Subject: one solar flower robot for the club

Hello,

Our electronics club teaches beginners with BEAM robots, the kind that run on a simple analogue circuit with no processor. We need one new piece for demonstrations and for our solar crawler class: a small solar-powered robot that carries a flower and scoots forward by itself. We want only this one, with no repeat next year.

The class rules are short. The robot must fit a box 80 mm wide, 65 mm long and 75 mm high inside, and weigh no more than 20 g. It runs on light alone, with no battery and nothing to switch on. Short moves with rests between them are fine. In full sun it should move at least once a second, and indoors at 200 lux at least once every three minutes. Each move should gain 5 mm or more on a level table.

It runs on dry, smooth tables that can be up to 5 degrees out of level, and it must not fall on its face there. Between meetings it stands on a sunny windowsill all summer. The flower has to be recognised from the back of the room, so please make it at least 35 mm across.

Beginners will poke it. Anything that sticks out should take a fingertip push of 1 N while someone holds the body.

A small toy workshop will build it for us. They work neatly by hand but have no money for tooling, and we can pay for about two days at the bench, so please don't count on special jigs. Materials and bought-in work should stay under 150 euros.

Could you send us a design that they can work from?

Regards,
The club's workshop organiser

---

**What the brief comes down to**

The hard limits are 80 × 65 × 75 mm and 20 g. The load cases are:
- a pulse of drive on a smooth table, with friction taken as 0.3
- 1 N on a petal, solar cell, wheel or tail while the body is held
- a 5 degree slope, nose down
- glass and plastic warming together in the sun, to an estimated 55 °C.

**Moving 20 g on the light in a room**

1. *Store, then release.* A small amorphous cell of 35 × 13.9 × 1.1 mm gives about 13 µA at 200 lux. That runs no motor directly, so capacitors collect the charge and a trigger empties them into the motors.

2. *Three cells in parallel.* Two 470 µF capacitors and one of 1500 µF make 2440 µF. Refilling from 0.8 to 2.2 V takes 2440 µF × 1.4 V = 3.42 mC. One cell needs 3.42 mC / 13 µA = 263 s, which misses three minutes. Three need 88 s at full current. A pulse releases ½ × 2.44 mF × (2.2² − 0.8²) = 5 mJ.

3. *Trigger at 2.2 V.* The cells reach only about 2.4 V at 200 lux. A 1.8 V detector with 5% hysteresis behind a 0.3 V diode fires at 1.8 × 1.05 + 0.3 = 2.2 V. A 2.1 V detector would wait for 2.5 V and never fire indoors.

4. *Pager motors on their bare shafts.* Two common small geared motors weigh about 10 g each and use up the whole limit. Two 6 × 12 mm coreless pager motors weigh 2.8 g together. At 20 g each driven tip carries about 0.075 N, so it can grip with 0.022 N.

| Wheel | Torque to use that grip | Motor gives (estimated) |
|---|---|---|
| bare 0.8 mm shaft | 0.022 N × 0.4 mm = 0.009 mN·m | 0.04 running, 0.1 stalled |
| 10 mm wheel | 0.022 N × 5 mm = 0.11 mN·m | the same, so it stalls first |

   The shaft tip is therefore the wheel, with no gears. The motor's bronze bushes carry the side load and its end cap the thrust.

**Standing on three points without nosing over**

5. *Splay and rake.* An upright shaft would only spin on its end. The motors splay 27 degrees, so the rim of each tip rolls, on a 39 mm track. They also rake 15 degrees forward. Over the 31.5 mm height of the leg frame that brings the tips 31.5 × sin 15° = 8.2 mm forward. The centre of gravity lies an estimated 7.7 mm behind the tips; without rake it would lie almost over them. When the robot stops, friction of 0.3 at the tips lifts the tail unless that distance exceeds 0.3 × 22.4 = 6.7 mm. A hoop set 3 mm further back in the leaf would leave only 5.5 mm. The 3 mm gain just 2.2 mm, because the motors, mounts and hoop with its seat, about a quarter of the mass, go forward with the tips. The price is that each tip pushes 27 degrees off the centre line and loses 11% of its thrust. The sideways parts cancel.

6. *A wire tail as third foot.* It touches 32 mm behind the tips, carries about a quarter of the weight and only slides.

**Finding room for glass and a flower**

7. *One cell on the nose, two as wings.* A flat deck of all three would lie under the flower, partly in its shade. The nose cell lies just ahead of the petals as seen from above. The wings sweep back 44.5 degrees. Straight out from the same roots they would span 2 × (7.3 + 35 × cos 21°) = 80 mm and fill the box; swept, they span 70 mm.

8. *A leaf as chassis.* Using the circuit board as chassis would need separate angled brackets for the wings, set in a jig. A hollow leaf with a 1 mm wall has every seat at its angle and covers the big capacitor and most of the leads from above.

9. *The flower.* Five petals span 42 mm. The stem is 2.5 mm thick. A push of 1 N on the top petal acts 38 mm from the stem's foot: 38 N·mm / 1.53 mm³ = 25 MPa, against about 45 MPa for the nylon. A 2 mm stem would see 48 MPa.

**Keeping the glass whole in the sun**

10. *Elastic beds.* Nylon grows far more than glass. Over a 12 mm seat and a 35 K rise the difference is about 0.04 mm. Each cell lies on a bond of neutral-cure silicone 0.5 mm thick, which takes 0.02 mm at each end as 4% shear. The glass rests on a land beside the recess, which sets that thickness. A claw over each wing's root holds it while the silicone cures.

**Lining up without jigs**

11. *One hoop for both legs.* A single 0.9 mm stainless spring wire carries both motors, so its bends set track and splay. The slots have vee floors that centre the wire when it is pushed home. A toe at each end stops the mount turning on its leg. At 1 N on a tip, 24 mm below the leaf's grip, the wire sees 24 / 0.0716 = 335 MPa, well under the yield of hard spring wire.

**How each piece is made**

One robot and 150 euros rule out moulds, so the made plastic pieces are one order of nylon powder prints. The powder supports slots and hollows, and no draft is needed.

- Leaf, PA12: printed hollow side up, so the face that shows comes out smoothest; lacquered.
- Stem, PA12: printed on its side, with layers along the curve; lacquered.
- Petal ring, PA12: printed as an open bowl; lacquered.
- Flower centre, PA12: printed dome down, so the face that shows comes out smoothest; lacquered.
- Two motor mounts, PA12: printed, left grey.
- Leg wire and tail skid, stainless spring steel 301: bent by hand, at 2 mm radius.
- Pulse board, 0.8 mm FR4: etched, parts soldered.
- Bought: three cells, two motors, three capacitors, the circuit's small parts, 30 AWG wire and clear self-adhesive polyester film, 0.1 mm thick, cut with a knife.

**Twelve leads**

Six leads come from the cells, four from the motors and two from the big capacitor. Each wing's pair drops through a window in the leaf. All enter the board from behind, through two rows of six holes along its free edge, where an iron reaches them. The motors are wired with opposite polarity so that both push forward. There is no fuse: at 3 V the store holds ½ × 2.44 mF × 9 = 11 mJ.

**Assembly**

1. Solder the board and its two small capacitors. Solder leads to the cells, motors and big capacitor, far ends free. Then stick the films on the cells, on the wings 1.5 mm short of the root.
2. Fix the tail skid, then the big capacitor, into the leaf.
3. Push the leg wire into its slot and glue it with epoxy.
4. Glue the mounts to the legs, then set the motors in them.
5. Fill the beds with silicone. Lay each wing in 1.5 mm out and slide it under its claw; press the front cell onto its ledge. Let it cure.
6. Stand the board's tongue dry in its slot, solder the twelve leads, test under a lamp, then glue it.
7. Put ring and centre on the stem, and glue the flower on last.

Hot melt holds motors, board and capacitors, so each comes off when it is warmed and its leads are unsoldered.

**Check against the brief**

- Box: met; 70 mm wide, 55 mm long, 66.5 mm high.
- Mass: met on an estimate of 15.7 g, of which leads, silicone and glue are 0.5 g; to be weighed.
- Light only, nothing to switch on: met; three cells charge the capacitors, and there is no battery or switch.
- One move a second in sun: to be tested; 3.4 mC / 13.5 mA = 0.25 s plus the pulse, at full current under the film.
- One move in three minutes at 200 lux: to be tested. The 88 s, or 97 s under the film, ignores capacitor leakage and the cells' falling current near 2.2 V. Light from straight overhead also leaves the wing roots in the flower's shade, and a cell's four segments are in series. If that stops both wings, the nose cell alone needs 263 / 0.9 = 292 s and misses; the flower or the wings must then move.
- 5 mm a move: to be tested. Grip less tail drag, with the load that shifts to the tail, gives about 0.92 m/s²; over an estimated 0.12 s pulse that is 6.6 mm.
- 5 degree slope: met at rest on the estimated centre of gravity, 22.4 mm up; it noses over at atan(7.7 / 22.4) = 19 degrees. Stopping after a move is to be tested: the tail stays down while friction at the tips is under 7.7 / 22.4 = 0.34, against the 0.3 taken. A slope leaves that limit as it is, since it takes weight and grip from the tips alike. Climbing 5 degrees is not met: 0.92 − 9.81 × sin 5° leaves 0.07 m/s², about 0.5 mm a move. The tail needs a slicker foot to cut its drag, and the gain has still to be worked out.
- Flower: met; 40 mm at its narrowest, against 35 mm.
- 1 N push: met by calculation for the five listed here; the leaf, the mounts and the glued joints are to be tested. Flower 25 MPa, leg 335 MPa, tail 10.8 / 0.0716 = 151 MPa, wing glass 29 / 2.8 = 10 MPa, nose glass 11.5 / 2.8 = 4 MPa, with cracks expected from about 36 MPa.
- Sunny windowsill: not met yet. At 6.6 mm a move the robot crawls off the sill, so it needs a stand that holds both tips in the air and shades all three cells. Where it bears on the leaf, clear of legs and tail, and how far its shade must reach under a low sun have still to be worked out. Unshaded, with a pulse every 0.25 + 0.12 = 0.37 s and six hours of sun on 90 days, the motors would start 5.3 million times, which would wear out their brushes; brush life in use is to be tested. The glue is to be tested too, since hot melt may creep at 55 °C.
- Two days at the bench: to be tested; the seats and vee slots replace jigs.
- 150 euros: not costed; prices for the prints and bought parts must be added up before ordering. One print order, no moulds, stock motors and hand-bent wire serve it.

The weak spot is a firm grab. A wing may crack from about 3.5 N, and the flower has less than twice the strength that it needs. I accept that for a thin stem, but not for bare glass that can cut a beginner, so each cell wears a clear film on its lit face that holds the splinters. On the wings it ends short of the claw, which has no room for it. It takes an estimated tenth of the light, so the tests in sun and at 200 lux must run with it on. The motors are unsealed and suit dry tables only.

**Open points**

The model that follows doesn't have these yet:
- slicker foot on the tail, for climbing: needed before the build.
- sill stand with its shade: can come later, but before the first day in the window.

design.py (build123d, millimetres) builds the pieces and their assembly, and ends with product, the parts list, where each made piece names the folder of its shop programs. Its other words: bodies: what moves as one, the first standing still; joins: how the copies of a body hold; joints: a tree, each at 0 in the pose drawn; rolls: how it runs on the floor; cables: drawn only; order: each copy with the way it comes from, and how far; show: about six seconds of the product at work; along: threaded on before the wire is fixed; yearly: how many are made in a year; spec: the ratings, loads, sizes and flows of such a product; drives: what moves each axis.

FILE: design.py
"""Solar flower crawler: a BEAM robot that scoots on the shaft tips of two pager motors and drags a wire tail.
It faces +y; the origin lies on the floor midway between the legs, 3 mm behind the shaft tips."""
from math import cos, radians, sin, sqrt, tan

from build123d import *


GLUE = 0.05  # bond line on the face that a piece rests on
FIT = 0.15  # play on each side in printed sockets and slots, which the glue fills
LEAD_IN = 0.3
SIDES = (-1, 1)  # left, right
LOW = (Align.CENTER, Align.CENTER, Align.MIN)
HIGH = (Align.CENTER, Align.CENTER, Align.MAX)

# Leaf: a spoon whose rim lies on a cylinder across the robot
WALL, RIM_EDGE = 1.0, 0.4
ARCH_Y, ARCH_Z, ARCH_R = 1.0, -11.8, 39.0
LEAF_SINK = 0.3  # the widest line lies this far under the rim
LEAF_ROWS = [  # degrees back from the top of the arch, half width, height
    (-20, 3.0, 4.1), (-15, 3.1, 4.2), (-10, 3.5, 4.8), (-4, 4.5, 5.9), (1, 5.6, 6.7), (7, 7.2, 7.2), (12, 8.7, 7.5), (17, 10.1, 7.6),
    (22, 11.2, 7.6), (28, 11.8, 7.6), (34, 11.6, 7.4), (39, 11.0, 7.0), (44, 9.9, 6.3), (48, 8.5, 5.5), (51.5, 6.8, 4.4), (54.2, 4.8, 3.1),
    (56.0, 2.6, 1.7), (56.7, 0.4, 0.25)]
NECK_END = -4  # the neck is solid ahead of this angle
RIB = 1.2
HOLDER = 4.0  # thickness of the slotted bulkhead and keel that hold the wires
REACH = 12  # fittings are drawn this tall and trimmed to the wall

# Flower
FLOWER_Y, FLOWER_Z, FLOWER_TILT = -8.3, 43.5, 29
PETALS = 5
BOWL_R, PETAL_T = 30.0, 1.0
PETAL_AT, PETAL_R = 15.1, 6.6  # centre and radius of a petal's round end
NOTCH_AT, NOTCH_R, PETAL_EDGE = 9.0, 0.5, 0.4
CENTRE_D, CENTRE_H = 12.6, 4.6
CUP_D, CUP_H, CUP_LIP, CUP_BLEND = 11.5, 3.2, 0.5, 0.8
PEG_D, PEG_H, PEG_FLAT = 3.0, 3.0, 1.0
STEM_D, STEM_STRAIGHT, STEM_R = 2.5, 6.5, 12.0
FOOT_L, FOOT_KEY, FOOT_FLAT = 3.6, 1.6, 0.6
SOCKET_D = 4.8
REST_AT, REST_R = (3.6, 1.6, 31.3), 2.2
BEAD_SPHERE, BEAD_SUNK, BACK_SLOPE = 4.5, 4.0, 28  # the blend where the stem meets the leaf

# Solar cells: four amorphous segments in series on glass (AM-1417 size)
CELL_L, CELL_W, CELL_T = 35.0, 13.9, 1.1
SEGMENTS, SEGMENT_PITCH = 4, 8.5
SCRIBE_W, SCRIBE_DEEP, SCRIBE_Y, SCRIBE_STEP, LINK_W, CELL_MARGIN = 0.3, 0.1, -5.3, 4.3, 0.5, 0.5
PAD_X, PAD_Y, PAD_D, PAD_H, PAD_EDGE = 15.3, -5.2, 2.2, 0.6, 0.5
NOSE_Y, NOSE_Z, NOSE_SLOPE = 15.1, 28.6, 19
WING_X, WING_Y, WING_Z = 19.0, -12.2, 27.0
WING_SWEEP, WING_DROOP, WING_ROLL = 44.5, 21, 16

SEAT_ROWS = [(0.6, 11.0, 6.0, 15.2), (2.4, 11.0, 6.0, 15.2), (4.6, 10.0, 4.0, 5.5)]  # under the wing's face, length at the rear, at the front, width
SEAT_RIM, SEAT_CORNER = 1.0, 1.2
CLAW_Y, CLAW_W, CLAW_OVER, CLAW_T = -4.2, 3.0, 1.2, 1.0  # it hooks over the wing's root
CLAW_SLIDE = CLAW_OVER + LEAD_IN  # the wing is laid in this far out, and pushed home
WINDOW_L, WINDOW_W, WINDOW_DEEP, CHANNEL = 6.0, 3.0, 3.6, 1.1  # room for the root's solder joint and both leads
LEDGE_ROWS = [(0.0, 12.0, 10.5), (1.0, 12.0, 10.5), (2.6, 4.0, 5.5)]  # under the front cell's back, width, length
BED, BED_LAND, BED_CORNER = 0.5, 1.0, 0.5  # elastic bond line under each cell, and the land beside it on which the glass rests
FILM_T, FILM_EDGE = 0.1, 0.3  # clear film that holds splinters, and the margin of glass round it

# Motors: 6 x 12 coreless pager motors without their weights
TRACK, SPLAY, RAKE = 39.0, 27, 15
TIP_Y = 3.0  # the tips stand this far ahead of the origin, so that the tail stays down when the robot stops
MOTOR_D, MOTOR_L, SHAFT_D, SHAFT_OUT = 6.0, 12.0, 0.8, 4.0
CAN_T, END_CAP = 0.25, 0.7
TUBE_D, TUBE_L, BUSH_D, BUSH_L, NOSE_L = 2.0, 7.8, 1.5, 1.3, 0.4
MAGNET_D, MAGNET_L, MAGNET_AT = 4.2, 6.6, 0.8
COIL_D, COIL_T, COIL_AT, HUB_AT, HUB_T = 5.2, 0.35, 1.0, 8.0, 0.8
COMMUTATOR_D, COMMUTATOR_L, BRUSH_T, BRUSH_W = 1.3, 1.6, 0.2, 0.6
PLUG_L, PLUG_T, RUNNING_PLAY = 2.0, 0.6, 0.04
TERMINAL_Y, TERMINAL_D, TERMINAL_H = 1.6, 0.9, 0.3

MOUNT_ROWS = [  # height on the motor, centre outward, centre rearward, half width, half depth
    (2.7, 0.2, 0.3, 3.7, 3.7), (3.6, 0.5, 0.5, 4.2, 4.0), (4.8, 0.6, 0.8, 4.4, 4.2), (6.3, 0.5, 1.3, 4.5, 4.6), (7.8, 0.4, 1.3, 4.4, 4.6),
    (9.4, 0.3, 1.4, 4.3, 4.6), (10.8, 0.1, 1.5, 4.2, 4.5), (12.0, 0.0, 1.6, 4.0, 4.4), (12.9, 0.0, 2.0, 3.4, 3.9)]
MOUNT_FRONT, MOUNT_TURN, MOUNT_CORNER, MOUNT_WINDOW = 0.1, 10, 3.5, 4.8
SHOE_T, SHOE_FROM, SHOE_CORNER, SHOE_EDGE = 3.0, 5.6, 0.8, 0.6  # the lobe that takes the leg and its toe

WIRE_D, WIRE_R, WIRE_CHAMFER = 0.9, 2.0, 0.15
LEG_BEHIND, LEG_FROM, HOOP_H = 4.6, 7.4, 31.5  # behind the motor's axis, heel on the motor, height of the crown
TOE_L = 4.0  # bent square to the leg, it clocks the mount
HOOP_GRIP, TAIL_FREE, TAIL_CHEEK = 3.8, 10.8, 0.8  # depth in the bulkhead, length under the keel, keel ahead of the wire
THIGH_FROM, THIGH_L, THIGH_IN, THIGH_OUT, THIGH_T = 20.0, 9.0, 1.0, 1.8, 3.6  # channels that lead the legs on below the bulkhead
TAIL_Y, TAIL_LEAN, TAIL_L = -29.1, 7, 14.5
TAIL_BEND, TAIL_ROOT = 36, 7.0

# Pulse board; its tongue stands in a slot under the neck
BOARD_L, BOARD_W, BOARD_T, BOARD_CORNER = 22.0, 10.3, 0.8, 0.5
BOARD_Y, BOARD_Z, BOARD_SLOPE = 7.1, 24.1, 55
TONGUE_W, TONGUE_L = 3.6, 2.6
HOLE_Y, HOLE_PITCH, HOLE_D = 6.5, 1.8, 0.6  # two rows for all leads, along the free edge
HOLES = {name: ((column + 0.5) * HOLE_PITCH, HOLE_Y + row * HOLE_PITCH)
         for row, names in enumerate((("root", "tip", "nose"), ("store", "red", "black"))) for column, name in enumerate(names)}

# Storage capacitors, radial electrolytics
SMALL_D, SMALL_L, SMALL_PITCH = 6.3, 11.0, 2.5
SMALL_X, SMALL_Y = 1.7, 2.5  # base and axis on the board
PIN_D, PIN_X, PIN_R, PIN_HOLE, PIN_TAIL = 0.5, 0.9, 0.6, 0.7, 0.6
BIG_D, BIG_L, BIG_PITCH, BIG_PIN = 8.0, 16.0, 3.5, 2.5
BIG_Y, BIG_Z, BIG_SLOPE = -26.8, 8.4, 42  # its rear end
SADDLES = (9.0, 12.6)  # ribs along the big capacitor
SMALL_CLEAR = 0.35  # to the board's lug
SLEEVE_T, SLEEVE_RIM, CAN_EDGE = 0.15, 1.1, 0.5
CRIMP_AT, CRIMP_R, CRIMP_DEEP = 1.8, 0.7, 0.3
VENT_L, VENT_W, VENT_DEEP = 4.6, 0.3, 0.1  # the scored cross on the big can
LEAD_D = 0.6  # 30 AWG over its insulation

# Places
TIP_Z = SHAFT_D / 2 * sqrt(1 - (cos(radians(SPLAY)) * cos(radians(RAKE))) ** 2)
LEGS = Pos(0, TIP_Y, TIP_Z) * Rot(RAKE, 0, 0)
MOTOR = {s: LEGS * Pos(s * TRACK / 2, 0, 0) * Rot(0, -s * SPLAY, 0) * Pos(0, 0, SHAFT_OUT) for s in SIDES}
HOOP = LEGS * Pos(0, -LEG_BEHIND, HOOP_H)
CROWN = TRACK / 2 - HOOP_H * tan(radians(SPLAY))  # half length, to the corner
LEG_L = HOOP_H / cos(radians(SPLAY)) - SHAFT_OUT - LEG_FROM
TAIL = Pos(0, TAIL_Y, (WIRE_D / 2 - WIRE_CHAMFER) * sin(radians(TAIL_LEAN))) * Rot(TAIL_LEAN, 0, 0)
TAIL_KNEE = Pos(0, 0, TAIL_L) * Rot(-TAIL_BEND, 0, 0)
HEEL = (CROWN + LEG_L * sin(radians(SPLAY)), -LEG_L * cos(radians(SPLAY)))
TOE = (HEEL[0] - TOE_L * cos(radians(SPLAY)), HEEL[1] - TOE_L * sin(radians(SPLAY)))
HOOP_CORNERS = [(-x, z) for x, z in (TOE, HEEL, (CROWN, 0))] + [(CROWN, 0), HEEL, TOE]
TAIL_CORNERS = [(0, 0), (0, TAIL_L), (TAIL_ROOT * sin(radians(TAIL_BEND)), TAIL_L + TAIL_ROOT * cos(radians(TAIL_BEND)))]
FLOWER = Pos(0, FLOWER_Y, FLOWER_Z) * Rot(FLOWER_TILT - 90, 0, 0)
STEM_TURN = 90 - FLOWER_TILT
STEM_FOOT = Pos(0, STEM_R, -STEM_STRAIGHT) * Rot(STEM_TURN, 0, 0) * Pos(0, -STEM_R, -FOOT_L)
NOSE = Pos(0, NOSE_Y, NOSE_Z) * Rot(-NOSE_SLOPE, 0, 0)
WING = {s: Pos(s * WING_X, WING_Y, WING_Z) * Rot(0, 0, -s * WING_SWEEP) * Rot(0, s * WING_DROOP, 0) * Rot(-WING_ROLL, 0, 0) for s in SIDES}
BOARD = Pos(0, BOARD_Y, BOARD_Z) * Rot(-BOARD_SLOPE, 0, 0)
SMALL = {s: BOARD * Pos(s * SMALL_X, SMALL_Y, -SMALL_D / 2 - GLUE) * Rot(0, 0, 90 - 90 * s) * Rot(0, 90, 0) for s in SIDES}
BIG = Pos(0, BIG_Y, BIG_Z) * Rot(BIG_SLOPE + 90, 0, 0) * Pos(0, 0, -BIG_L)


def leaf_form(inset=0.0, start=LEAF_ROWS[0][0]):
    """The leaf's outer body, or one that lies so far inside it, from that angle to the tip."""
    widest, full_w, full_h = max(LEAF_ROWS, key=lambda row: row[1])
    with BuildPart() as form:
        for angle, w, h in (row for row in LEAF_ROWS if row[0] >= start):
            rear = max(angle - widest, 0) / (LEAF_ROWS[-1][0] - widest)
            share = w / full_w if rear else 1
            station = Pos(0, ARCH_Y, ARCH_Z) * Rot(angle, 0, 0) * Pos(0, inset * rear, ARCH_R - LEAF_SINK)
            with BuildSketch(Plane(station * Rot(90, 0, 0))):
                Ellipse(w - inset * share, h - inset * share)
        loft()
    return form.part


def flat_round(d, flat):
    """A round with one flat, toward +y, that clocks it."""
    with BuildSketch() as face:
        Circle(d / 2)
        with Locations((0, flat)):
            Rectangle(d, d, align=(Align.CENTER, Align.MIN), mode=Mode.SUBTRACT)
    return face.sketch


def wire_slot(plane, corners):
    """A flat slot with a 90 degree vee for its floor. A bent wire, pushed home, centres in the vee along all its legs, whatever the slot's play."""
    with BuildPart() as slot:
        with BuildSketch(plane):
            Polygon(*corners, align=None)
            offset(amount=(WIRE_D / 2 + GLUE) * sqrt(2), kind=Kind.INTERSECTION)
        extrude(amount=WIRE_D / 2 + FIT, both=True, taper=45)
    return slot.part


def thigh():
    """The channel that runs down the right leg; its mouth, which faces inward, has a lead-in."""
    mouth = WIRE_D / 2 + FIT + LEAD_IN
    with BuildPart() as channel:
        with BuildSketch(Plane(MOTOR[1] * Pos(-THIGH_IN, -LEG_BEHIND, THIGH_FROM))) as section:
            Rectangle(THIGH_IN + THIGH_OUT, THIGH_T, align=(Align.MIN, Align.CENTER))
            fillet(section.vertices().group_by(Axis.X)[-1], WALL)
            RegularPolygon(mouth, 4, mode=Mode.SUBTRACT)
        extrude(amount=THIGH_L)
    return channel.part


def petal_rest():
    """A bead on the right of the neck, hollowed to the back of the lower petal."""
    with BuildPart() as rest:
        with Locations(REST_AT):
            Sphere(REST_R, rotation=(90, 0, 0))
        with Locations(FLOWER * Pos(0, 0, BOWL_R) * Rot(0, -90, 0)):
            Sphere(BOWL_R + PETAL_T / 2 + GLUE, mode=Mode.SUBTRACT)
    return rest.part


def wing_seat():
    """The tray on the right shoulder. The wing stops on its rear and inner rims, and a claw over the root keeps it from tipping."""
    root = WING[1] * Pos(-CELL_L / 2 - GLUE, -CELL_W / 2 - GLUE, 0)
    floor, rim, across = -CELL_T - GLUE, -SEAT_ROWS[0][0], GLUE + CELL_W + 2 * FIT
    with BuildPart() as seat:
        for down, rear, front, width in SEAT_ROWS:
            with BuildSketch(Plane(root * Pos(0, 0, -down))) as row:
                Polygon((-SEAT_RIM, -SEAT_RIM), (rear, -SEAT_RIM), (front, width), (-SEAT_RIM, width), align=None)
                fillet(row.vertices(), SEAT_CORNER)
        loft(ruled=True)
        with BuildSketch(Plane(root * Plane.YZ.location)):
            Polygon((0, floor), (across, floor), (across, rim - LEAD_IN), (across + 2 * LEAD_IN, rim + LEAD_IN),
                    (-2 * LEAD_IN, rim + LEAD_IN), (0, rim - LEAD_IN), align=None)
        extrude(amount=CELL_L, mode=Mode.SUBTRACT)
        # the claw's underside slopes, so that the glass wedges down onto the floor
        with BuildSketch(Plane(root * Pos(0, CELL_W / 2 + CLAW_Y, 0) * Plane.XZ.location)) as claw:
            top = GLUE + LEAD_IN / 2 + CLAW_T
            Polygon((-SEAT_RIM, floor), (0, floor), (0, GLUE), (CLAW_OVER, GLUE + LEAD_IN), (CLAW_OVER, top), (-SEAT_RIM, top), align=None)
            fillet(claw.vertices().group_by(Axis.Y)[-1], RIM_EDGE)
        extrude(amount=CLAW_W / 2, both=True)
    return seat.part


def lead_way():
    """Under the right wing: a window into the hollow below the root's solder joint, and a channel to it for the lead from the tip."""
    with BuildPart() as way_in:
        with BuildSketch(Plane(WING[1] * Pos(-PAD_X + (WINDOW_L - WINDOW_W) / 2, PAD_Y, -CELL_T))):
            SlotOverall(WINDOW_L, WINDOW_W)
        extrude(amount=-WINDOW_DEEP)
        with Locations(WING[1] * Pos(-PAD_X, PAD_Y, -CELL_T)):
            Box(PAD_X, CHANNEL, CHANNEL, align=(Align.MIN, Align.CENTER, Align.MAX))
    return way_in.part


def wing_bed():
    """A recess for the silicone in the right tray's floor, which lets the nylon grow under the glass in the sun. It opens into the window."""
    _, rear, front, width = SEAT_ROWS[0]
    with BuildPart() as bed:
        with BuildSketch(Plane(WING[1] * Pos(-CELL_L / 2 - GLUE, -CELL_W / 2 - GLUE, -CELL_T))) as outline:
            Polygon((-SEAT_RIM, -SEAT_RIM), (rear, -SEAT_RIM), (front, width), (-SEAT_RIM, width), align=None)
            offset(amount=-BED_LAND, kind=Kind.INTERSECTION)
            with Locations((BED_LAND, BED_LAND)):
                Rectangle(CELL_L, CELL_W - 2 * BED_LAND, align=(Align.MIN, Align.MIN), mode=Mode.INTERSECT)
            fillet(outline.vertices(), BED_CORNER)
        extrude(amount=-BED)
    return bed.part


def nose_bed():
    """The like recess in the ledge, open to the rear on both sides of the neck."""
    _, width, length = LEDGE_ROWS[0]
    with BuildPart() as bed:
        with BuildSketch(Plane(NOSE * Pos(0, -CELL_W / 2 - GLUE, -CELL_T))) as outline:
            Rectangle(width - 2 * BED_LAND, length - BED_LAND, align=(Align.CENTER, Align.MIN))
            fillet(outline.vertices().group_by(Axis.Y)[-1], BED_CORNER)
        extrude(amount=-BED)
    return bed.part


def nose_ledge():
    """The neck spreads under the front cell to beyond its middle, so that it lies there by itself, against the step behind it."""
    with BuildPart() as ledge:
        for down, width, length in LEDGE_ROWS:
            with BuildSketch(Plane(NOSE * Pos(0, -CELL_W / 2 - GLUE, -CELL_T - GLUE - down))):
                RectangleRounded(width, length, SEAT_CORNER, align=(Align.CENTER, Align.MIN))
        loft(ruled=True)
    return ledge.part


def make_leaf():
    """The chassis."""
    outside, room, in_wall = leaf_form(), leaf_form(WALL, NECK_END), leaf_form(WALL / 2)
    foot, seat, rest = FLOWER * STEM_FOOT, wing_seat(), petal_rest()
    way_in, channel, ledge = lead_way(), thigh(), nose_ledge()
    side_bed, front_bed = wing_bed(), nose_bed()
    behind = (Align.CENTER, Align.MAX, Align.MIN)
    with BuildPart() as fittings:  # all that stands in the hollow
        with Locations(HOOP * Pos(0, 0, -HOOP_GRIP)):
            Box(2 * REACH, HOLDER, REACH, align=LOW)
        with Locations(TAIL * Pos(0, TAIL_CHEEK, TAIL_FREE)):
            Box(HOLDER, REACH, TAIL_L - TAIL_FREE + WALL, align=behind)
        with Locations(TAIL * TAIL_KNEE * Pos(0, TAIL_CHEEK, 0)):
            Box(HOLDER, REACH, TAIL_ROOT + 2 * WALL, align=behind)
        with Locations(*[BIG * Pos(0, BIG_D / 4, BIG_L - at) for at in SADDLES]):
            Box(BIG_D + 2 * WALL, REACH, RIB, align=(Align.CENTER, Align.MIN, Align.CENTER))
        with Locations(foot * Pos(0, 0, -WALL)):
            Cylinder(SOCKET_D / 2, REACH, align=LOW)
        add(in_wall, mode=Mode.INTERSECT)
    with BuildPart() as leaf:
        add(outside)
        with Locations((0, ARCH_Y, ARCH_Z)):
            Cylinder(ARCH_R, 2 * ARCH_R, rotation=(0, 90, 0), mode=Mode.SUBTRACT)
        fillet(leaf.faces().filter_by(GeomType.CYLINDER).edges() - leaf.faces().filter_by(GeomType.PLANE).edges(), RIM_EDGE)
        for blob in (seat, rest):
            add([blob, mirror(blob, Plane.YZ, mode=Mode.PRIVATE)])
        with Locations(foot * Pos(0, 0, FOOT_L) * Rot(BACK_SLOPE, 0, 0) * Pos(0, 0, -BEAD_SUNK)):
            Sphere(BEAD_SPHERE, rotation=(0, 90, 0))
        add(room, mode=Mode.SUBTRACT)
        add(fittings.part)
        add([way_in, mirror(way_in, Plane.YZ, mode=Mode.PRIVATE)], mode=Mode.SUBTRACT)
        # ledge for the front cell
        with Locations(NOSE * Pos(0, 0, -CELL_T - GLUE)):
            Box(CELL_L, CELL_W + 2 * GLUE, REACH, align=LOW, mode=Mode.SUBTRACT)
        add(ledge)
        # beds for the cells' silicone
        add([side_bed, mirror(side_bed, Plane.YZ, mode=Mode.PRIVATE), front_bed], mode=Mode.SUBTRACT)
        # keyed socket for the stem
        with BuildSketch(Plane(foot)):
            add(flat_round(STEM_D + 2 * FIT, FOOT_FLAT + FIT))
        extrude(amount=FOOT_KEY, mode=Mode.SUBTRACT)
        with Locations(foot * Pos(0, 0, FOOT_KEY - LEAD_IN)):
            Cylinder(STEM_D / 2 + FIT, 2 * FOOT_L, align=LOW, mode=Mode.SUBTRACT)
        # slotted lug for the board's tongue
        with Locations(BOARD * Pos(0, 0, BOARD_T / 2) * Rot(90, 0, 0)):
            Box(TONGUE_W + 2 * (FIT + WALL), BOARD_T + 2 * (FIT + WALL), TONGUE_L + 2 * WALL, align=LOW)
            Box(TONGUE_W + 2 * FIT, BOARD_T + 2 * FIT, TONGUE_L + LEAD_IN, align=LOW, mode=Mode.SUBTRACT)
        mouth = leaf.faces().filter_by(Plane(BOARD * Rot(90, 0, 0))).sort_by_distance(BOARD.position)[0]
        chamfer(mouth.inner_wires()[0].edges(), LEAD_IN)
        with Locations(SMALL[1] * Pos(0, 0, -SMALL_X)):
            Cylinder(SMALL_D / 2 + SMALL_CLEAR, SMALL_L, mode=Mode.SUBTRACT)
        # slots for the two wires and the bed of the big capacitor
        add([channel, mirror(channel, Plane.YZ, mode=Mode.PRIVATE)])
        add(wire_slot(Plane(HOOP * Plane.XZ.location), HOOP_CORNERS[1:-1]), mode=Mode.SUBTRACT)
        with BuildSketch(Plane(HOOP * Pos(0, 0, -HOOP_GRIP) * Plane.YZ.location)):
            RegularPolygon(WIRE_D / 2 + FIT + LEAD_IN, 4)
        extrude(amount=CROWN + HOOP_GRIP * tan(radians(SPLAY)) - THIGH_IN, both=True, mode=Mode.SUBTRACT)
        end_y, end_z = TAIL_CORNERS[-1]
        add(wire_slot(Plane(TAIL * Plane.YZ.location), [*TAIL_CORNERS, (end_y + WALL, end_z - 2 * WALL)]), mode=Mode.SUBTRACT)
        with Locations(BIG):
            Cylinder(BIG_D / 2 + GLUE, BIG_L, align=LOW, mode=Mode.SUBTRACT)
    return leaf.part


def bowl_height(r, offset):
    """Height at radius r of the face that lies so far behind the middle of the petals' wall."""
    return BOWL_R - sqrt((BOWL_R + offset) ** 2 - r ** 2)


def make_petal_ring():
    """Five petals cut from one shallow bowl."""
    half = 180 / PETALS
    notch = (NOTCH_AT * sin(radians(half)), -NOTCH_AT * cos(radians(half)))
    with BuildSketch() as petal:
        with BuildLine():
            end = ThreePointArc((PETAL_R, -PETAL_AT), (0, -PETAL_AT - PETAL_R), (-PETAL_R, -PETAL_AT))
            TangentArc(end @ 0, notch, tangent=(0, 1))
            TangentArc(end @ 1, (-notch[0], notch[1]), tangent=(0, 1))
            Polyline(notch, (0, 0), (-notch[0], notch[1]))
        make_face()
    with BuildSketch() as outline:
        with PolarLocations(0, PETALS):
            add(petal.sketch)
        fillet(outline.vertices().filter_by(lambda v: abs(Vector(v).length - NOTCH_AT) < 0.01), NOTCH_R)
    with BuildPart() as blank:
        with Locations(Pos(0, 0, BOWL_R) * Rot(0, -90, 0)):
            Sphere(BOWL_R + PETAL_T / 2)
        extrude(Pos(0, 0, -PETAL_T) * outline.sketch, amount=BOWL_R / 2, dir=(0, 0, 1), mode=Mode.INTERSECT)
    with BuildPart() as ring:
        thicken(blank.faces().filter_by(GeomType.SPHERE)[0], -PETAL_T)
        fillet([edge for face in ring.faces().sort_by(SortBy.AREA)[-2:] for edge in face.edges()], PETAL_EDGE)
        with BuildSketch():
            add(flat_round(PEG_D + 2 * FIT, PEG_FLAT + FIT))
        extrude(amount=2 * PETAL_T, both=True, mode=Mode.SUBTRACT)
    return ring.part


def make_flower_centre():
    """A hollow dome that holds the petal ring on the stem's peg."""
    r, boss = CENTRE_D / 2, PEG_D / 2 + FIT + WALL
    rim, top = bowl_height(r, -PETAL_T / 2 - GLUE), CENTRE_H
    with BuildPart() as centre:
        with BuildSketch(Plane.XZ):
            with Locations((0, rim)):
                Ellipse(r, top - rim)
                Ellipse(r - WALL, top - rim - WALL, mode=Mode.SUBTRACT)
            with Locations((0, rim)):
                Rectangle(2 * r, top, align=(Align.CENTER, Align.MAX), mode=Mode.SUBTRACT)
            with Locations((0, bowl_height(boss, -PETAL_T / 2 - GLUE))):
                Rectangle(boss, PEG_H, align=(Align.MIN, Align.MIN))
            split(bisect_by=Plane.YZ)
        revolve(axis=Axis.Z)
        Cylinder(PEG_D / 2 + FIT, PEG_H + LEAD_IN, align=LOW, mode=Mode.SUBTRACT)
        chamfer(centre.faces().sort_by(Axis.Z)[0].inner_wires()[0].edges(), LEAD_IN / 2)
    return centre.part


def make_stem():
    """Cup, peg and curved stalk in one piece; the origin is the middle of the petal ring."""
    back = PETAL_T / 2 + GLUE
    rim = (CUP_D / 2, bowl_height(CUP_D / 2, back))
    with BuildPart() as stem:
        with BuildSketch(Plane.XZ):
            with BuildLine():
                RadiusArc((0, -back), rim, -BOWL_R - back)
                lip = Line(rim, (rim[0], rim[1] - CUP_LIP))
                neck = RadiusArc(lip @ 1, (STEM_D / 2, -CUP_H), CUP_D)
                Polyline(neck @ 1, (STEM_D / 2, -STEM_STRAIGHT), (0, -STEM_STRAIGHT), (0, -back))
            make_face()
        revolve(axis=Axis.Z)
        fillet(stem.edges().filter_by(GeomType.CIRCLE).filter_by_position(Axis.Z, -CUP_H - 0.01, -CUP_H + 0.01), CUP_BLEND)
        revolve(stem.faces().sort_by(Axis.Z)[0], Axis((0, STEM_R, -STEM_STRAIGHT), (1, 0, 0)), STEM_TURN)
        with Locations(STEM_FOOT):
            Cylinder(STEM_D / 2, FOOT_L, align=LOW)
        with Locations(STEM_FOOT * Pos(0, FOOT_FLAT, 0)):
            Box(STEM_D, STEM_D, FOOT_KEY, align=(Align.CENTER, Align.MIN, Align.MIN), mode=Mode.SUBTRACT)
        with BuildSketch(Plane.XY.offset(-PETAL_T)):
            add(flat_round(PEG_D, PEG_FLAT))
        extrude(amount=PEG_H + PETAL_T)
        ends = stem.faces().filter_by(GeomType.PLANE)
        chamfer(ends.sort_by(Axis.Z)[-1].edges() + ends.sort_by_distance(STEM_FOOT.position)[0].edges(), LEAD_IN)
    return stem.part


def make_right_motor_mount():
    """A saddle on the rear and outer side of the can, with a lip over the brush cap, and a slot in whose corner the leg and its toe seat."""
    low, high = MOUNT_ROWS[0][0], MOUNT_ROWS[-1][0]
    with BuildPart() as shoe:
        with BuildSketch(Plane.XY.offset(SHOE_FROM)), Locations((SHOE_T / 2, -LEG_BEHIND)):
            RectangleRounded(TOE_L + SHOE_T / 2, SHOE_T, SHOE_CORNER, align=(Align.MAX, Align.CENTER))
        extrude(amount=high - SHOE_FROM)
        fillet(shoe.edges().group_by(Axis.Z)[0], SHOE_EDGE)
    with BuildPart() as mount:
        for z, out, rear, a, b in MOUNT_ROWS:
            with BuildSketch(Plane.XY.offset(z)), Locations((out, -rear)):
                Ellipse(b, a, rotation=90)
        loft()
        with BuildSketch(Plane.YZ.rotated((0, 0, MOUNT_TURN))), Locations((MOUNT_FRONT, (low + high) / 2)):
            RectangleRounded(3 * MOTOR_D, high - low + LEAD_IN, MOUNT_CORNER, align=(Align.MAX, Align.CENTER))
        extrude(amount=MOTOR_D, both=True, mode=Mode.INTERSECT)
        add(shoe.part)
        Cylinder(MOTOR_D / 2 + FIT, MOTOR_L, align=LOW, rotation=(0, 0, 90), mode=Mode.SUBTRACT)
        Cylinder(MOUNT_WINDOW / 2, 2 * MOTOR_L, align=LOW, rotation=(0, 0, 90), mode=Mode.SUBTRACT)
        with Locations((0, 0, low)):
            Cone(MOTOR_D / 2 + FIT + LEAD_IN / 2, MOTOR_D / 2, 2 * LEAD_IN, align=LOW, rotation=(0, 0, 90), mode=Mode.SUBTRACT)
        corners = [(-2 * TOE_L, LEG_FROM), (0, LEG_FROM), (0, 2 * high), (-2 * TOE_L, 2 * high)]
        add(wire_slot(Plane.XZ.offset(LEG_BEHIND), corners), mode=Mode.SUBTRACT)
        with BuildSketch(Plane.YZ), Locations((-LEG_BEHIND, high)):
            RegularPolygon(WIRE_D / 2 + FIT + LEAD_IN, 4)
        extrude(amount=-2 * TOE_L, mode=Mode.SUBTRACT)
    return mount.part


def make_left_motor_mount():
    right = make_right_motor_mount()
    with BuildPart() as mount:
        mirror(right, Plane.YZ)
    return mount.part


def bent_wire(*corners):
    """Wire through these corners, its cut ends chamfered."""
    with BuildPart() as wire:
        with BuildLine() as path:
            FilletPolyline(*corners, radius=WIRE_R)
        with BuildSketch(Plane(corners[0], z_dir=Vector(corners[1]) - Vector(corners[0]))):
            Circle(WIRE_D / 2)
        sweep(path=path.wire())
        chamfer([face.edge() for face in wire.faces().filter_by(GeomType.PLANE)], WIRE_CHAMFER)
    return wire.part


def make_leg_wire():
    """One hoop carries both motors, its origin in the middle of the crown."""
    return bent_wire(*((x, 0, z) for x, z in HOOP_CORNERS))


def make_tail_skid():
    return bent_wire(*((0, y, z) for y, z in TAIL_CORNERS))


def make_pulse_board():
    """The origin is the middle of the upper edge, on the back."""
    with BuildPart() as board:
        with BuildSketch() as outline:
            Rectangle(BOARD_L, BOARD_W, align=(Align.CENTER, Align.MIN))
            Rectangle(TONGUE_W, TONGUE_L, align=(Align.CENTER, Align.MAX))
            fillet(outline.vertices(), BOARD_CORNER)
            with Locations((0, SMALL_Y)), GridLocations(2 * PIN_X, SMALL_PITCH, 2, 2):
                Circle(PIN_HOLE / 2, mode=Mode.SUBTRACT)
            with Locations(*[(s * x, y) for s in SIDES for x, y in HOLES.values()]):
                Circle(HOLE_D / 2, mode=Mode.SUBTRACT)
        extrude(amount=BOARD_T)
    return board.part


def make_solar_cell():
    """The lit face is z = 0; two solder pads lie on the back."""
    with BuildPart() as cell:
        Box(CELL_L, CELL_W, CELL_T, align=HIGH)
        with BuildSketch():  # the scribes that part the segments and link them in series; they lie under the glass
            with Locations((0, SCRIBE_Y)), GridLocations(SEGMENT_PITCH, 0, SEGMENTS - 1, 1):
                Rectangle(SCRIBE_W, CELL_W / 2 - SCRIBE_Y - CELL_MARGIN, align=(Align.MIN, Align.MIN))
            with Locations((-SEGMENT_PITCH / 2, SCRIBE_Y)), GridLocations(SEGMENT_PITCH, 0, SEGMENTS, 1):
                Rectangle(SCRIBE_STEP, LINK_W, align=(Align.MIN, Align.MIN))
                with Locations((SCRIBE_STEP, 0)):
                    Rectangle(SCRIBE_STEP / 2, CELL_W / 2 + SCRIBE_Y - CELL_MARGIN, align=(Align.MAX, Align.MAX))
        extrude(amount=-SCRIBE_DEEP, mode=Mode.SUBTRACT)
        with Locations(*[(s * PAD_X, PAD_Y, -CELL_T) for s in SIDES]):
            Cylinder(PAD_D / 2, PAD_H, align=HIGH)
        fillet(cell.edges().group_by(Axis.Z)[0], PAD_EDGE)
    return cell.part


def splinter_film(length):
    """Clear film for a cell's lit face; it lies on z = 0."""
    with BuildPart() as film:
        Box(length, CELL_W - 2 * FILM_EDGE, FILM_T, align=LOW)
    return film.part


def make_wing_film():
    """It ends short of the claw over the wing's root."""
    return splinter_film(CELL_L - CLAW_SLIDE - FILM_EDGE)


def make_nose_film():
    return splinter_film(CELL_L - 2 * FILM_EDGE)


def capacitor_can(d, length, under=SLEEVE_T):
    """A can on z = 0, with the bead that grips its bung, so much under the size of its sleeve."""
    with BuildPart() as can:
        with Locations((0, 0, under)):
            Cylinder(d / 2 - under, length - 2 * under, align=LOW)
        fillet(can.edges().filter_by(GeomType.CIRCLE), CAN_EDGE - under)
        with Locations((0, 0, CRIMP_AT)):
            Torus(d / 2 + CRIMP_R - CRIMP_DEEP, CRIMP_R + under, mode=Mode.SUBTRACT)
    return can.part


def capacitor_sleeve(d, length):
    """The shrunk insulating sleeve, which leaves both ends of the can bare."""
    outside, can = capacitor_can(d, length, 0), capacitor_can(d, length)
    with BuildPart() as sleeve:
        add(outside)
        add(can, mode=Mode.SUBTRACT)
        Hole(d / 2 - SLEEVE_RIM)
    return sleeve.part


def make_thorax_capacitor_sleeve():
    return capacitor_sleeve(SMALL_D, SMALL_L)


def make_abdomen_capacitor_sleeve():
    return capacitor_sleeve(BIG_D, BIG_L)


def make_thorax_capacitor():
    """It lies on the back of the board, its leads bent square into their holes."""
    can, out, reach = capacitor_can(SMALL_D, SMALL_L), SMALL_X - PIN_X, SMALL_D / 2 + BOARD_T + PIN_TAIL
    with BuildPart() as capacitor:
        add(can)
        for y in (-SMALL_PITCH / 2, SMALL_PITCH / 2):
            with BuildLine() as lead:
                FilletPolyline((0, y, SLEEVE_T), (0, y, -out), (-reach, y, -out), radius=PIN_R)
            with BuildSketch(Plane.XY.offset(SLEEVE_T)), Locations((0, y)):
                Circle(PIN_D / 2)
            sweep(path=lead.wire())
    return capacitor.part


def make_abdomen_capacitor():
    can = capacitor_can(BIG_D, BIG_L)
    with BuildPart() as capacitor:
        add(can)
        with Locations((0, 0, -BIG_PIN)), GridLocations(BIG_PITCH, 0, 2, 1):
            Cylinder(PIN_D / 2, BIG_PIN + SLEEVE_T, align=LOW)
        with Locations((0, 0, BIG_L - SLEEVE_T)), PolarLocations(0, 2, angular_range=180):
            Box(VENT_L, VENT_W, VENT_DEEP, align=HIGH, mode=Mode.SUBTRACT)
    return capacitor.part


def make_motor_can():
    """The drawn shell with its bearing tube; z = 0 is the front face, and the shaft points to -z."""
    with BuildPart() as can:
        Cylinder(MOTOR_D / 2, MOTOR_L - END_CAP, align=LOW)
        fillet(can.edges().sort_by(Axis.Z)[0], CAN_T)
        with Locations((0, 0, CAN_T)):
            Cylinder(MOTOR_D / 2 - CAN_T, MOTOR_L, align=LOW, mode=Mode.SUBTRACT)
        with Locations((0, 0, -NOSE_L)):
            Cylinder(TUBE_D / 2, TUBE_L + NOSE_L, align=LOW)
            Cylinder(BUSH_D / 2, TUBE_L + NOSE_L, align=LOW, mode=Mode.SUBTRACT)
    return can.part


def make_motor_magnet():
    with BuildPart() as magnet:
        Cylinder(MAGNET_D / 2, MAGNET_L, align=LOW)
        Hole(TUBE_D / 2)
    return magnet.part


def make_motor_bush():
    with BuildPart() as bush:
        Cylinder(BUSH_D / 2, BUSH_L, align=LOW)
        Hole((SHAFT_D + RUNNING_PLAY) / 2)
    return bush.part


def make_motor_brush_cap():
    """It closes the can, takes the shaft's thrust and carries the two brushes."""
    floor, bore = MOTOR_L - END_CAP, MOTOR_D / 2 - CAN_T
    with BuildPart() as cap:
        with Locations((0, 0, floor)):
            Cylinder(MOTOR_D / 2, END_CAP, align=LOW)
            Cylinder(bore, PLUG_L, align=HIGH)
            Cylinder(bore - PLUG_T, PLUG_L, align=HIGH, mode=Mode.SUBTRACT)
        fillet(cap.edges().sort_by(Axis.Z)[-1], CAN_T)
        with Locations((0, 0, HUB_AT + HUB_T + COMMUTATOR_L / 2)), GridLocations(0, COMMUTATOR_D + BRUSH_T, 1, 2):
            Box(2 * bore - PLUG_T, BRUSH_T, BRUSH_W)
        with Locations((0, 0, MOTOR_L)), GridLocations(0, 2 * TERMINAL_Y, 1, 2):
            Cylinder(TERMINAL_D / 2, TERMINAL_H, align=LOW)
    return cap.part


def make_motor_shaft():
    with BuildPart() as shaft:
        with Locations((0, 0, -SHAFT_OUT)):
            Cylinder(SHAFT_D / 2, SHAFT_OUT + MOTOR_L - END_CAP, align=LOW)
        fillet(shaft.edges().sort_by(Axis.Z)[-1], SHAFT_D / 3)
    return shaft.part


def make_motor_winding():
    """The ironless cup winding on its hub and commutator."""
    with BuildPart() as winding:
        with Locations((0, 0, COIL_AT)):
            Cylinder(COIL_D / 2, HUB_AT + HUB_T - COIL_AT, align=LOW)
            Cylinder(COIL_D / 2 - COIL_T, HUB_AT - COIL_AT, align=LOW, mode=Mode.SUBTRACT)
        with Locations((0, 0, HUB_AT + HUB_T)):
            Cylinder(COMMUTATOR_D / 2, COMMUTATOR_L, align=LOW)
        Hole(SHAFT_D / 2)
    return winding.part


if __name__ == "__main__":
    cell, film, small, sleeve = make_solar_cell(), make_wing_film(), make_thorax_capacitor(), make_thorax_capacitor_sleeve()
    can, magnet, bush, cap = make_motor_can(), make_motor_magnet(), make_motor_bush(), make_motor_brush_cap()
    shaft, winding = make_motor_shaft(), make_motor_winding()
    assembly = Compound(children=[
        Location() * make_leaf(),  # Leaf-1
        FLOWER * make_stem(),  # Stem-1
        FLOWER * make_petal_ring(),  # Petal ring-1
        FLOWER * make_flower_centre(),  # Flower centre-1
        *[place * cell for place in (WING[-1], WING[1], NOSE)],  # Solar cell
        *[WING[s] * Pos(s * (CLAW_SLIDE - FILM_EDGE) / 2, 0, 0) * film for s in SIDES],  # Wing film
        NOSE * make_nose_film(),  # Nose film-1
        BOARD * make_pulse_board(),  # Pulse board-1
        *[SMALL[s] * small for s in SIDES],  # Thorax capacitor
        *[SMALL[s] * sleeve for s in SIDES],  # Thorax capacitor sleeve
        BIG * make_abdomen_capacitor(),  # Abdomen capacitor-1
        BIG * make_abdomen_capacitor_sleeve(),  # Abdomen capacitor sleeve-1
        HOOP * make_leg_wire(),  # Leg wire-1
        TAIL * make_tail_skid(),  # Tail skid-1
        MOTOR[-1] * make_left_motor_mount(),  # Left motor mount-1
        MOTOR[1] * make_right_motor_mount(),  # Right motor mount-1
        *[MOTOR[s] * can for s in SIDES],  # Motor can
        *[MOTOR[s] * Pos(0, 0, MAGNET_AT) * magnet for s in SIDES],  # Motor magnet
        *[MOTOR[s] * Pos(0, 0, z) * bush for s in SIDES for z in (-NOSE_L, TUBE_L - BUSH_L)],  # Motor bush
        *[MOTOR[s] * cap for s in SIDES],  # Motor brush cap
        *[MOTOR[s] * shaft for s in SIDES],  # Motor shaft
        *[MOTOR[s] * winding for s in SIDES],  # Motor winding
    ])


# Ways of the leads, as on the right side
NOSE_WAYS = {-1: [(13.2, 7.8, 27.1), (11.3, 5.4, 26.1), (8.8, 2.8, 25.6)], 1: [(15.1, 5.6, 27.4), (13.4, 2.2, 26.4)]}
WING_WAYS = {  # on the wing: down through the window, and from the tip along its back and through the channel first
    "root": [(-PAD_X, PAD_Y, -4.5)],
    "tip": [(11.0, PAD_Y, -1.6), (2.0, PAD_Y, -1.5), (-6.0, PAD_Y, -1.5), (-10.4, PAD_Y, -1.6), (-12.6, PAD_Y, -2.6), (-14.0, PAD_Y + 0.8, -5.0)]}
BACK_WAYS = {
    "root": [(1.8, -4.2, 25.4), (1.1, -0.6, 21.6), (0.9, 2.2, 18.0), (0.9, 5.2, 16.4)],
    "tip": [(3.2, -5.2, 25.0), (2.8, -1.4, 21.4), (2.7, 2.0, 18.0), (2.7, 5.2, 16.4)],
    "nose": [(6.4, 0.2, 23.4), (4.8, 1.0, 20.2), (4.5, 2.6, 17.6), (4.5, 5.2, 16.4)],
    "store": [(1.4, -9.5, 22.6), (1.0, -4.0, 21.4), (0.9, 0.6, 17.8), (0.9, 4.8, 15.4)],
    "red": [(10.6, -2.9, 16.7), (8.4, -3.0, 19.2), (5.2, -3.4, 19.4), (3.0, 0.6, 17.2), (2.7, 4.8, 15.4)],
    "black": [(12.1, 0.1, 17.6), (12.3, -1.8, 20.8), (9.8, -3.4, 23.0), (6.8, -2.6, 21.8), (4.9, 0.4, 18.0), (4.5, 4.8, 15.4)]}


def at(place, x=0, y=0, z=0):
    return [round(v, 2) for v in (place * Pos(x, y, z)).position]


def way(place, x=0, y=0, z=1):
    return [round(v, 3) for v in (place * Pos(x, y, z)).position - place.position]


def lead(colour, side, start, leaving, route, hole):
    """Along its own route, then forward under the thorax capacitors, and into its hole in the board from behind."""
    x, y = HOLES[hole]
    between = [[side * a, b, c] for a, b, c in [*route, *BACK_WAYS[hole], at(BOARD, x, y, -SMALL_D / 2)]]
    return {"d": LEAD_D, "finish": f"{colour} plastic",
            "through": [["body", start, leaving], *(["body", p] for p in between), ["body", at(BOARD, side * x, y), way(BOARD)]]}


def leads(s):
    """The six leads of one side. Plus is the pad toward +x on each cell, and the right pin of the abdomen capacitor."""
    inner, outer = ("red", "black") if s < 0 else ("black", "red")
    pad, terminal = -CELL_T - PAD_H, MOTOR_L + TERMINAL_H
    on_wing = {end: [at(WING[1], *point) for point in points] for end, points in WING_WAYS.items()}
    return [
        lead("red", s, at(NOSE, s * PAD_X, PAD_Y, pad), way(NOSE, max(-s, 0), -1, -0.6), NOSE_WAYS[s], "nose"),
        lead(inner, s, at(WING[s], -s * PAD_X, PAD_Y, pad), way(WING[s], 0, 0, -1), on_wing["root"], "root"),
        lead(outer, s, at(WING[s], s * PAD_X, PAD_Y, pad), way(WING[s], -s, 0, -0.1), on_wing["tip"], "tip"),
        lead("black", s, at(MOTOR[s], 0, TERMINAL_Y, terminal), way(MOTOR[s]), [], "black"),
        lead("red", s, at(MOTOR[s], 0, -TERMINAL_Y, terminal), way(MOTOR[s]), [], "red"),
        lead(outer, s, at(BIG, s * BIG_PITCH / 2, 0, -BIG_PIN), way(BIG, 0, 0, -1), [], "store"),
    ]


MOTOR_UNIT = "coreless pager motor 6 x 12, 3 V 30 ohm, without weight, clockwise at the shaft with red on plus"
SMALL_UNIT = "electrolytic capacitor 470 uF 10 V, radial 6.3 x 11"
BIG_UNIT = "electrolytic capacitor 1500 uF 6.3 V, radial 8 x 16"
NAMES = {-1: "left", 1: "right"}
COPY = {-1: 1, 1: 2}
STATOR = {s: [f"Motor can-{n}", f"Motor magnet-{n}", f"Motor bush-{2 * n - 1}", f"Motor bush-{2 * n}", f"Motor brush cap-{n}"] for s, n in COPY.items()}
ROTOR = {s: [f"Motor shaft-{n}", f"Motor winding-{n}"] for s, n in COPY.items()}
MOUNT = {-1: "Left motor mount-1", 1: "Right motor mount-1"}

product = {
    "name": "Solar flower BEAM crawler",
    "yearly": 1,
    "pieces": {
        "Leaf": {"folder": "leaf", "material": "PA12", "finish": "#62980a paint"},
        "Stem": {"folder": "stem", "material": "PA12", "finish": "#62980a paint"},
        "Petal ring": {"folder": "petal_ring", "material": "PA12", "finish": "#e2cfae paint"},
        "Flower centre": {"folder": "flower_centre", "material": "PA12", "finish": "#dc94b4 paint"},
        "Left motor mount": {"folder": "left_motor_mount", "material": "PA12", "finish": "#8f897c plastic"},
        "Right motor mount": {"folder": "right_motor_mount", "material": "PA12", "finish": "#8f897c plastic"},
        "Leg wire": {"folder": "leg_wire", "material": "stainless spring steel 301", "finish": "stainless steel"},
        "Tail skid": {"folder": "tail_skid", "material": "stainless spring steel 301", "finish": "stainless steel"},
        "Pulse board": {"folder": "pulse_board", "material": "FR4", "finish": "green plastic"},
        "Solar cell": {"bought": "amorphous silicon solar cell 35 x 13.9 x 1.1, 4 segments, 3 V 5 mA in sun, 2.4 V 13 uA at 200 lx", "material": "glass", "finish": "#4a3030 paint", "grams": 1.4},
        # the films are clear, so they take the colour of the cell beneath
        "Wing film": {"bought": "clear self-adhesive polyester film 0.1, cut to 33.2 x 13.3", "material": "PET", "finish": "#4a3030 plastic", "grams": 0.06},
        "Nose film": {"bought": "clear self-adhesive polyester film 0.1, cut to 34.4 x 13.3", "material": "PET", "finish": "#4a3030 plastic", "grams": 0.06},
        "Thorax capacitor": {"bought": SMALL_UNIT, "material": "aluminium", "finish": "aluminium", "grams": 0.55},
        "Thorax capacitor sleeve": {"bought": SMALL_UNIT, "material": "PVC", "finish": "black plastic", "grams": 0.05},
        "Abdomen capacitor": {"bought": BIG_UNIT, "material": "aluminium", "finish": "aluminium", "grams": 1.3},
        "Abdomen capacitor sleeve": {"bought": BIG_UNIT, "material": "PVC", "finish": "#1f5cae plastic", "grams": 0.1},
        "Motor can": {"bought": MOTOR_UNIT, "material": "steel", "finish": "nickel", "grams": 0.52},
        "Motor magnet": {"bought": MOTOR_UNIT, "material": "steel", "finish": "blackened steel", "grams": 0.52},
        "Motor bush": {"bought": MOTOR_UNIT, "material": "sintered bronze", "finish": "bronze", "grams": 0.01},
        "Motor brush cap": {"bought": MOTOR_UNIT, "material": "PA6", "finish": "grey plastic", "grams": 0.06},
        "Motor shaft": {"bought": MOTOR_UNIT, "material": "stainless steel 420", "finish": "stainless steel", "grams": 0.06},
        "Motor winding": {"bought": MOTOR_UNIT, "material": "copper", "finish": "copper", "grams": 0.22},
    },
    "bodies": {"body": ["Leaf-1"], **{f"{NAMES[s]} rotor": ROTOR[s] for s in SIDES}},
    # Epoxy holds wires, mounts and flower; hot melt holds motors, board and capacitors, which come off singly when warmed.
    # The glass cells lie in beds of neutral-cure silicone, with no hard glue on them.
    "joins": [
        *([copy, "Leaf-1", "glue"] for copy in ("Stem-1", "Petal ring-1", "Solar cell-1", "Solar cell-2", "Solar cell-3", "Pulse board-1", "Abdomen capacitor sleeve-1", "Leg wire-1", "Tail skid-1")),
        ["Petal ring-1", "Stem-1", "glue"], ["Flower centre-1", "Stem-1", "glue"],
        *([f"Wing film-{n}", f"Solar cell-{n}", "glue"] for n in COPY.values()), ["Nose film-1", "Solar cell-3", "glue"],
        *([f"Thorax capacitor-{COPY[s]}", "Pulse board-1", "solder"] for s in SIDES),
        *([f"Thorax capacitor sleeve-{COPY[s]}", "Pulse board-1", "glue"] for s in SIDES),
        *([MOUNT[s], copy, "glue"] for s in SIDES for copy in ("Leg wire-1", STATOR[s][0])),
    ],
    "joints": [{"name": f"{NAMES[s]} motor", "type": "hinge", "on": "body", "moves": f"{NAMES[s]} rotor", "at": at(MOTOR[s]), "axis": way(MOTOR[s], 0, 0, s)} for s in SIDES],
    # 1.6 mN m per A and 30 ohm, on the 2.0 V that Q1 leaves: 0.1 mN m stalled, 10,000 rpm free; no gearing. The motor's data are estimates.
    "drives": [{"joint": f"{NAMES[s]} motor", "by": [STATOR[s][0], ROTOR[s][0]], "rated": 0.00004, "peak": 0.0001, "speed": 60000, "brake": False} for s in SIDES],
    # The wheels are the bare shaft tips: each pushes 27 degrees off +y and slips sideways, so they do not purely roll
    "rolls": {"along": [0, 1, 0], "wheels": [[f"{NAMES[s]} motor", ROTOR[s][0]] for s in SIDES]},
    # One rail, VCAP: three cells in parallel (3 V, 5 mA each in sun) charge C1 to C3, 2440 uF; the wings through J1 and J2, the front cell through J3.
    # At 2.2 V the detector U1 turns Q1 on for about 0.1 s; Q1 (500 mA) sinks both motors, 140 mA stalled, at M1 and M2.
    # The trip lies under the cells' open voltage even at 200 lx: it pulses about twice a second in sun, and every two minutes in a room.
    # Forward is clockwise for the right motor (red on plus) and counterclockwise for the left (black on plus).
    # All leads are 30 AWG, soldered, with a dab of hot melt as relief. There is no fuse (15 mA, 11 mJ at most), brake, encoder, sensor or stop button: shade stops it.
    "cables": [cable for s in SIDES for cable in leads(s)],
    # Cells, motors and abdomen capacitor go in with their leads on and the far ends free; a wing's two are passed through its window.
    # The board stands dry in its slot while the twelve are soldered along its free edge, and is glued after a trial under a lamp.
    "order": [
        {"put": ["Leaf-1"]},
        {"put": ["Tail skid-1"], "from": way(BIG, 0, -1, 0), "travel": 25},
        {"put": ["Abdomen capacitor-1", "Abdomen capacitor sleeve-1"], "from": way(BIG, 0, -1, 0), "travel": 25},
        {"put": ["Leg wire-1"], "from": way(HOOP, 0, 0, -1), "travel": 30},
        *({"put": [MOUNT[s]], "from": way(MOTOR[s], 0.2 * s, 0, -1), "travel": 15} for s in SIDES),
        *({"put": STATOR[s] + ROTOR[s], "from": way(MOTOR[s], 0, 0, -1), "travel": 15} for s in SIDES),
        *(step for s in SIDES for step in (
            {"group": f"{NAMES[s]}_wing", "steps": [{"put": [f"Solar cell-{COPY[s]}"]}, {"put": [f"Wing film-{COPY[s]}"], "from": way(WING[s]), "travel": 10}]},
            {"put": [f"@{NAMES[s]}_wing"], "path": [way(WING[s], s * CLAW_SLIDE, 0, 0), way(WING[s], 0, 0, 15)]})),
        {"group": "nose", "steps": [{"put": ["Solar cell-3"]}, {"put": ["Nose film-1"], "from": way(NOSE), "travel": 10}]},
        {"put": ["@nose"], "from": way(NOSE), "travel": 15},
        {"group": "engine", "steps": [{"put": ["Pulse board-1"]},
                                      *({"put": [f"Thorax capacitor-{n}", f"Thorax capacitor sleeve-{n}"], "from": way(BOARD, 0, 0, -1), "travel": 10} for n in COPY.values())]},
        {"put": ["@engine"], "from": way(BOARD, 0, 1, 0), "travel": 20},
        {"group": "flower", "steps": [{"put": ["Stem-1"]}, {"put": ["Petal ring-1"], "from": way(FLOWER), "travel": 10}, {"put": ["Flower centre-1"], "from": way(FLOWER), "travel": 10}]},
        {"put": ["@flower"], "from": [0, 0, 1], "travel": 20},
    ],
    "show": [step for pulse in (1, 2, 3, 4) for step in ({"move": {"roll": 10 * pulse}, "seconds": 0.6}, {"move": {"roll": 10 * pulse}, "seconds": 0.9})],
    "spec": {"grams": 15.7, "volts": 3},
}
